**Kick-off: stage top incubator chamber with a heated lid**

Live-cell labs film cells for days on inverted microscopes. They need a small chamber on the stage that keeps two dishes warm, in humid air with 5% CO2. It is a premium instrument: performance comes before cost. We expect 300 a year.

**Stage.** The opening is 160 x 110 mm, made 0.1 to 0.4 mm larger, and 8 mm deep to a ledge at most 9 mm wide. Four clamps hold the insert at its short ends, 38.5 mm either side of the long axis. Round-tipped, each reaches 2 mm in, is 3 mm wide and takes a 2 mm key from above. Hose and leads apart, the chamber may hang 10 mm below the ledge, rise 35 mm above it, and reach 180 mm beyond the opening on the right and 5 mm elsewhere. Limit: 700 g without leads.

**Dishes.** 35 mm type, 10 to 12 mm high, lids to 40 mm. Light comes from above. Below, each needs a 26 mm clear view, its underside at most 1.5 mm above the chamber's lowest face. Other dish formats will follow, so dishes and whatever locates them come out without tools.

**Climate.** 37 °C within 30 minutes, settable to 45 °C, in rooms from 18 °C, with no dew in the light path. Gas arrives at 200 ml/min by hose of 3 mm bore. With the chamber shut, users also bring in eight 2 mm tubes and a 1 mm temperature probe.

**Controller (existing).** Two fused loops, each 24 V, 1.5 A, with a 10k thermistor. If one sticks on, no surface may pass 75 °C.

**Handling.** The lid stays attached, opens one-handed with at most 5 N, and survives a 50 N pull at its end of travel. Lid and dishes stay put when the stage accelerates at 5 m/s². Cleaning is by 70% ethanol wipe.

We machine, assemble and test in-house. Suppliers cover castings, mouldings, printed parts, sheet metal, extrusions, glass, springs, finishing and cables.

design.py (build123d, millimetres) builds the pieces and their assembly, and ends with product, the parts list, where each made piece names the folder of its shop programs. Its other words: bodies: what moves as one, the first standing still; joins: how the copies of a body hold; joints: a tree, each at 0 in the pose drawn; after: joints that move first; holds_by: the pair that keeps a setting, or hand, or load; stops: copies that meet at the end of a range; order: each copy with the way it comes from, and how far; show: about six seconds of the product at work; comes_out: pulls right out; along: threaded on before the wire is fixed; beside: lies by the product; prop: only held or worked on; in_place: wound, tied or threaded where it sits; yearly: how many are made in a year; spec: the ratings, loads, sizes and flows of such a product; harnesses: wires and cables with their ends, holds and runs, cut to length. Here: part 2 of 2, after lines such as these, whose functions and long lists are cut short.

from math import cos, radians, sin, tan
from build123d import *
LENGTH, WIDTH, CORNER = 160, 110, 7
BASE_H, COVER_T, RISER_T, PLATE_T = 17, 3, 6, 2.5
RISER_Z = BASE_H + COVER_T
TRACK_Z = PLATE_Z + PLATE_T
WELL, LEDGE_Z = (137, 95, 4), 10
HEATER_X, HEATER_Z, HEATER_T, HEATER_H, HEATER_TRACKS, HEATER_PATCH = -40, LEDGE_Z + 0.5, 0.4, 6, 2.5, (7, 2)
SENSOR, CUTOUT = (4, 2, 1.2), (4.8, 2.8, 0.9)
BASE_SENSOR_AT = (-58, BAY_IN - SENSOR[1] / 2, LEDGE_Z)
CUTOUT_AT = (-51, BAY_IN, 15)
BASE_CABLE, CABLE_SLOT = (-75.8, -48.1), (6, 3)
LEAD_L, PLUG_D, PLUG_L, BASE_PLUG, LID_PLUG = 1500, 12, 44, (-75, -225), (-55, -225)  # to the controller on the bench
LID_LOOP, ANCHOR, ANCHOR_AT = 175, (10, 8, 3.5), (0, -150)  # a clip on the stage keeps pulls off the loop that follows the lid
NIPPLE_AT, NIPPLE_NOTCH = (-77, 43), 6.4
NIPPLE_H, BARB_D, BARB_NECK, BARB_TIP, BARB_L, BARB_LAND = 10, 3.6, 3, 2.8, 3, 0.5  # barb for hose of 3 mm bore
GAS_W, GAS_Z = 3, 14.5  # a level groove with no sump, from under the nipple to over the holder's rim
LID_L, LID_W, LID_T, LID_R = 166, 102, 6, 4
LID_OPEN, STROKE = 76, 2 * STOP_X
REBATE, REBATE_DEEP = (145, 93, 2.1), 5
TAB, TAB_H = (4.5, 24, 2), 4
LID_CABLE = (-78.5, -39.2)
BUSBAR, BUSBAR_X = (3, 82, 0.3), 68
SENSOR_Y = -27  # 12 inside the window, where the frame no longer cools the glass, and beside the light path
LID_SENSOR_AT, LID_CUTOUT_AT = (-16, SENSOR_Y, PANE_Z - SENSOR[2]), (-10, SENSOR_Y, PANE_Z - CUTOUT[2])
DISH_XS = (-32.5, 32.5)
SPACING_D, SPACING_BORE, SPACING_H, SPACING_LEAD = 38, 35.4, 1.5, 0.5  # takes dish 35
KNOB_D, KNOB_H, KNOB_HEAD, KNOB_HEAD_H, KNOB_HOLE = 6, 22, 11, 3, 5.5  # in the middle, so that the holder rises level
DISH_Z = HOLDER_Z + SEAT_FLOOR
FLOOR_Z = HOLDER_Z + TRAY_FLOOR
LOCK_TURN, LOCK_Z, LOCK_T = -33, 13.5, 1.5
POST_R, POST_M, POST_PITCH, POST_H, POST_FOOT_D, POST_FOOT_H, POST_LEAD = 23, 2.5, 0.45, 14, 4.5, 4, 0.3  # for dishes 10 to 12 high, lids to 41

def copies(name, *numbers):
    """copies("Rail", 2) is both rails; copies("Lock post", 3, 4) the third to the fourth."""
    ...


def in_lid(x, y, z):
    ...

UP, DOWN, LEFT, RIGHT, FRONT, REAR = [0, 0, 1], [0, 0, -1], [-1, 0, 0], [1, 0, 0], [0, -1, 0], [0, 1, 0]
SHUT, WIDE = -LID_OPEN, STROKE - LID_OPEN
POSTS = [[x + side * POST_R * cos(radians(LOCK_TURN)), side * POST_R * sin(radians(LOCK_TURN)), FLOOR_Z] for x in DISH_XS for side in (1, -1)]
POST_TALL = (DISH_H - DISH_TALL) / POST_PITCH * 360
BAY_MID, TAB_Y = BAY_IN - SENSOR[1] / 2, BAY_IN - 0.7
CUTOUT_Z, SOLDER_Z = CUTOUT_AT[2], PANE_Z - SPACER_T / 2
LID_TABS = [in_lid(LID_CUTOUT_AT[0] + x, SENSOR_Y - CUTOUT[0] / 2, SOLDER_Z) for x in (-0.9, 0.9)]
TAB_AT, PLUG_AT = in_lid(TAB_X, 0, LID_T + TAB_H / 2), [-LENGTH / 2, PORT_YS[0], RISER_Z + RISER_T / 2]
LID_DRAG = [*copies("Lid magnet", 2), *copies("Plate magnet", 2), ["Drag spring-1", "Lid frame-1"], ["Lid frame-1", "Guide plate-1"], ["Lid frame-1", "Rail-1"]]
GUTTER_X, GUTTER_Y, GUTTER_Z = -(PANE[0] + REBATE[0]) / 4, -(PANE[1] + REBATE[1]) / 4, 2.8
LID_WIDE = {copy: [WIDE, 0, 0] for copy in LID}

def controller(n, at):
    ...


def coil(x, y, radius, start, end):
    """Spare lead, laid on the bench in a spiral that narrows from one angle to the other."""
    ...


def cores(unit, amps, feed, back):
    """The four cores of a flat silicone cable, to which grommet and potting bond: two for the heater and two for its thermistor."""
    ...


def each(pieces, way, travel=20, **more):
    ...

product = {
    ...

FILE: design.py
    "order": [
        {"put": ["Base-1"]},
        each([*copies("Base magnet", 4), "Base heater-1", "Thermistor-1", "Thermal cut-out-1"], UP),
        each(["Probe insert-1"], LEFT),
        {"put": ["Base potting-1"], "in_place": "poured"},
        {"group": "cover", "steps": [{"put": ["Heater cover-1"]}, each(["Base grommet-1"], DOWN)]},
        each(["@cover"], UP),
        each([*copies("Cover screw", 4), "Gas nipple-1"], UP),
        each(["Riser-1"], UP),
        each(copies("Port plug", 6), LEFT),
        each(copies("Port plug", 7, 12), RIGHT),
        {"group": "rear rail", "steps": [{"put": ["Rail-2"]}, each(["Drag spring-1"], DOWN)]},
        {"group": "guide", "steps": [
            {"put": ["Guide plate-1"]},
            each([*copies("Plate magnet", 2), *copies("Rail dowel", 4)], UP),
            each(["Rail-1"], UP),
            each(["@rear rail"], UP),
            each(copies("Rail screw", 8), DOWN)]},
        each(["@guide"], UP),
        each(copies("Body screw", 4), UP, 30),
        {"group": "lid", "steps": [
            {"put": ["Lid frame-1"]},
            each(["Finger tab-1"], UP),
            each([*copies("Tab screw", 2), *copies("Lid magnet", 2), "Pane gasket-1", "Lid grommet-1"], DOWN),
            each(["Heated pane-1"], DOWN),
            each([*copies("Busbar", 2), "Thermistor-2", "Thermal cut-out-2", "Pane spacer-1"], DOWN),
            {"put": ["Lid potting-1"], "in_place": "poured"},
            each(["Inner pane-1"], DOWN)]},  # laid into the wet silicone, down to the spacer
        each(["@lid"], RIGHT, 135),
        each(copies("Stop screw", 2), DOWN, 35),
        {"group": "holder", "steps": [
            {"put": ["Dish holder-1"]},
            each([*copies("Landing pad", 4), *copies("Spacing ring", 2), "Holder knob-1"], UP),
            each([*copies("Holder magnet", 4), "Knob screw-1"], DOWN)]},
        each(["@holder"], UP, 40, aside=LID_WIDE),
        *[{"group": f"lock {n}", "steps": [
            {"put": [f"Lock ring-{n}"]},
            each(copies("Spring finger", 2 * n - 1, 2 * n), UP),
            each(copies("Finger screw", 2 * n - 1, 2 * n), UP),
            each(copies("Lock post", 2 * n - 1, 2 * n), DOWN),
            each(copies("Post magnet", 2 * n - 1, 2 * n), DOWN)]} for n in (1, 2)],
        *[each(copies(name, 2), UP, 40, aside=LID_WIDE) for name in ("Dish", "Dish lid")],
        each(["@lock 2"], UP, 40, aside=LID_WIDE),
        each(["@lock 1"], UP, 40),
        each([*copies("Cable plug", 2), "Cable clip-1"], UP),
    ],
    "harnesses": [
        {"name": "Base link", "after": "Thermal cut-out-1",
         "ends": {"cutout": {"on": "Thermal cut-out-1", "by": "solder", "at": [CUTOUT_AT[0] + CUTOUT[0] / 2, TAB_Y, CUTOUT_Z], "out": RIGHT},
                  "heater": {"on": "Base heater-1", "by": "solder", "at": [HEATER_X, TAB_Y, CUTOUT_Z], "out": LEFT}},
         "runs": [["cutout", 6.6, "heater"]],
         "wires": [["BASE SWITCHED", "cutout.1", "heater.1", "AWG26 silicone orange", 0.85]]},
        {"name": "Base cable", "after": "Thermal cut-out-1",
         "ends": {"controller": controller(1, BASE_PLUG),
                  "cutout": {"on": "Thermal cut-out-1", "by": "solder", "at": [CUTOUT_AT[0] - CUTOUT[0] / 2, TAB_Y, CUTOUT_Z], "out": LEFT},
                  "heater": {"on": "Base heater-1", "by": "solder", "at": [HEATER_X, BAY_MID, 12.5], "out": LEFT},
                  "sensor": {"on": "Thermistor-1", "by": "solder", "at": [BASE_SENSOR_AT[0] - SENSOR[0] / 2, BAY_MID, LEDGE_Z + SENSOR[2] / 2], "out": LEFT,
                             "row": [0, 1, 0], "pitch": 1.2}},
         "holds": {"exit": {"by": "Base grommet-1", "at": [*BASE_CABLE, BASE_H + COVER_T / 2], "along": DOWN, "after": "@cover"},
                   "fork": {"at": [-69, -51.2, 12.6], "along": RIGHT}},
         "runs": [{"via": ["controller", LEAD_L, [-85, -195, 2], [-125, -182, 1.5], *coil(-195, -115, 65, 270, -945), [-225, -70, 5], [-185, -50, 12], [-130, -48, 23],
                           [-105, -48, 23.5], [-84, -48, 23.5], "exit"], "cover": "bonded"},
                  ["exit", 11, "fork"], ["fork", 16, "cutout"], ["fork", 28.5, "heater"], ["fork", 9, "sensor"]],
         "wires": cores("BASE", 0.85, "cutout.1", "heater.1")},
        {"name": "Lid link", "after": "Pane spacer-1",
         "ends": {"cutout": {"on": "Thermal cut-out-2", "by": "solder", "at": LID_TABS[1], "out": FRONT},
                  "right": {"on": "Busbar-2", "by": "solder", "at": in_lid(BUSBAR_X - 1, -BUSBAR[1] / 2, SOLDER_Z), "out": [-0.87, -0.5, 0]}},
         "runs": [{"via": ["cutout", 86, in_lid(LID_CUTOUT_AT[0] + 1, -39, SOLDER_Z), *[in_lid(x, GUTTER_Y, GUTTER_Z) for x in (0, 30, 55)], "right"], "dressed": True}],
         "wires": [["LID SWITCHED", "cutout.1", "right.1", "AWG26 silicone orange", 1.05]]},
        {"name": "Lid cable", "after": "Pane spacer-1",
         "ends": {"controller": controller(2, LID_PLUG),
                  "left": {"on": "Busbar-1", "by": "solder", "at": in_lid(-BUSBAR_X - 1.5, -10, SOLDER_Z), "out": [-0.5, -0.87, 0]},
                  "cutout": {"on": "Thermal cut-out-2", "by": "solder", "at": LID_TABS[0], "out": FRONT},
                  "sensor": {"on": "Thermistor-2", "by": "solder", "at": in_lid(LID_SENSOR_AT[0], SENSOR_Y - SENSOR[0] / 2, SOLDER_Z), "out": FRONT,
                             "row": RIGHT, "pitch": 1.2}},
         "holds": {"exit": {"by": "Lid grommet-1", "at": in_lid(*LID_CABLE, REBATE_DEEP + 1), "along": DOWN},
                   "clip": {"by": "Cable clip-1", "at": [*ANCHOR_AT, ANCHOR[2] / 2], "along": REAR, "after": "Cable clip-1"},
                   "fork": {"at": in_lid(-73.5, -39.8, GUTTER_Z - 0.3), "along": [0.94, -0.34, 0]},
                   "branch": {"at": in_lid(-26, GUTTER_Y, GUTTER_Z), "along": RIGHT}},
         "runs": [{"via": ["controller", LEAD_L - LID_LOOP, [-45, -195, 3], [-10, -180, 3], *coil(65, -225, 58, 90, -1305), [15, -200, 7], [2, -175, 7], "clip"], "cover": "bonded"},
                  {"via": ["clip", LID_LOOP, [-1, -110, 2], [-5, -80, 3], [-11, -62, 15], [-19, -56, 36], [-17, -47, 50], [-6, -41, 48], "exit"], "cover": "bonded"},
                  ["exit", 7, "fork"], {"via": ["fork", 30, *[in_lid(GUTTER_X, y, GUTTER_Z) for y in (-35, -18)], "left"], "dressed": True},
                  {"via": ["fork", 49, *[in_lid(x, GUTTER_Y, GUTTER_Z) for x in (-68, -45)], "branch"], "dressed": True},
                  {"via": ["branch", 21, in_lid(LID_SENSOR_AT[0], -39, SOLDER_Z), "sensor"], "dressed": True},
                  {"via": ["branch", 24, in_lid(LID_CUTOUT_AT[0] - 1, -39, SOLDER_Z), "cutout"], "dressed": True}],
         "wires": cores("LID", 1.05, "cutout.1", "left.1")},
    ],
    "spec": {
        "size": [None, None, TRACK_Z + LID_T + TAB_H], "grams": 600,
        "volts": 24, "watts": 45, "range_c": [15, 50], "hot": {"Base heater-1": 60, "Heated pane-1": 55},  # the controller holds the fuses and regulates
        "mates": [["Base-1", "stage insert"], ["Dish-1", "dish 35"]],
        "wetted": ["Dish-1"], "meets": ["water", "ethanol"],  # both dishes hold the medium; all else meets only humid gas and a wipe
        "flows": [{"of": "humid air with 5% CO2", "bar": 0.02, "in": [*NIPPLE_AT, RISER_Z + NIPPLE_H - 1], "out": [-WELL[0] / 2 - 1, NIPPLE_AT[1], (GAS_Z + BASE_H) / 2], "bore": 1.5}],
        "loads": [{"on": "Finger tab-1", "newtons": 50, "way": RIGHT, "at": TAB_AT}],
        "work": [{"drive": "lid", "by": "finger", "out": "lid", "travel": STROKE}],
        "acts": [
            {"act": "lift", "mate": "stage opening", "grip": "Base-1", "at": [0, -WIDTH / 2, BASE_H], "by": ["weight"], "curve": [[0, 0], [1, 5.7], [20, 5.7]], "source": "worked"},
            {"act": "hose on barb", "mate": "silicone hose 3 x 5", "grip": "Gas nipple-1", "at": [*NIPPLE_AT, RISER_Z + NIPPLE_H], "hold": "Base-1",
             "by": ["stretch of the hose"], "curve": [[0, 0], [2.5, 15], [3.5, 10], [7, 16]], "source": "worked"},
            {"act": "slide lid open", "joint": "lid", "from": SHUT, "to": WIDE, "grip": "Finger tab-1", "at": TAB_AT, "hold": "Base-1", "by": LID_DRAG,
             "curve": [[SHUT, 2.6], [SHUT + 1.5, 3.6], [SHUT + 5, 1.6], [30, 1.6], [WIDE, 2.6]], "source": "worked"},
            {"act": "lift dish lock", "joint": "lock 1", "from": 0, "to": 50, "grip": "Lock ring-1", "at": [DISH_XS[0], 0, LOCK_Z + LOCK_T], "hold": "Dish holder-1",
             "by": [*copies("Post magnet", 2), *copies("Spring finger", 2)], "curve": [[0, 2.6], [0.5, 1.2], [2, 0.2], [5, 0.03], [50, 0.03]], "source": "worked"},
            {"act": "take dish out", "joint": "dish 1", "from": 0, "to": 35, "grip": "Dish-1", "at": [DISH_XS[0], 0, DISH_Z + SPACING_H + 1.5], "hold": "Base-1",
             "by": [["Dish-1", "Spacing ring-1"]], "curve": [[0, 0.04], [35, 0.04]], "source": "worked"},
            {"act": "set lock post", "joint": "post 1", "from": 0, "to": POST_TALL, "grip": "Lock post-1", "at": [*POSTS[0][:2], FLOOR_Z + POST_FOOT_H / 2], "hold": "Lock ring-1",
             "by": [["Lock post-1", "Lock ring-1"], "locking compound"], "curve": [[0, 4], [POST_TALL, 4]], "source": "worked"},
            {"act": "change holder", "joint": "holder", "from": 0, "to": 40, "grip": "Holder knob-1", "at": [0, 0, FLOOR_Z + KNOB_H - KNOB_HEAD_H / 2], "hold": "Base-1",
             "by": [*copies("Holder magnet", 4), *copies("Base magnet", 4)], "curve": [[0, 4.5], [1, 2.4], [4, 1.4], [40, 1.3]], "source": "worked"},
            {"act": "unscrew port plug", "joint": "plug", "from": 0, "to": 12 * 360, "grip": "Port plug-1", "at": PLUG_AT, "hold": "Base-1",
             "by": [["Port plug-1", "Riser-1"], "grease"], "curve": [[0, 3], [12 * 360, 1]], "source": "worked"},
            {"act": "slide lid shut", "joint": "lid", "from": WIDE, "to": SHUT, "grip": "Finger tab-1", "at": TAB_AT, "hold": "Base-1", "by": LID_DRAG,
             "curve": [[WIDE, 2.6], [30, 1.6], [SHUT + 5, 1.6], [SHUT + 1.5, 0.6], [SHUT, 2.6]], "source": "worked"},
        ],
    },
    "show": [
        {"move": {"lid": SHUT}, "seconds": 1.2},
        {"move": {"lid": WIDE}, "seconds": 1.6},
        {"move": {"lock 1": 50}, "seconds": 0.6},
        {"move": {"dish 1": 35}, "seconds": 0.6},
        {"move": {"dish 1": 0}, "seconds": 0.6},
        {"move": {"lock 1": 0}, "seconds": 0.6},
        {"move": {"lid": 0}, "seconds": 0.8},
    ],
}
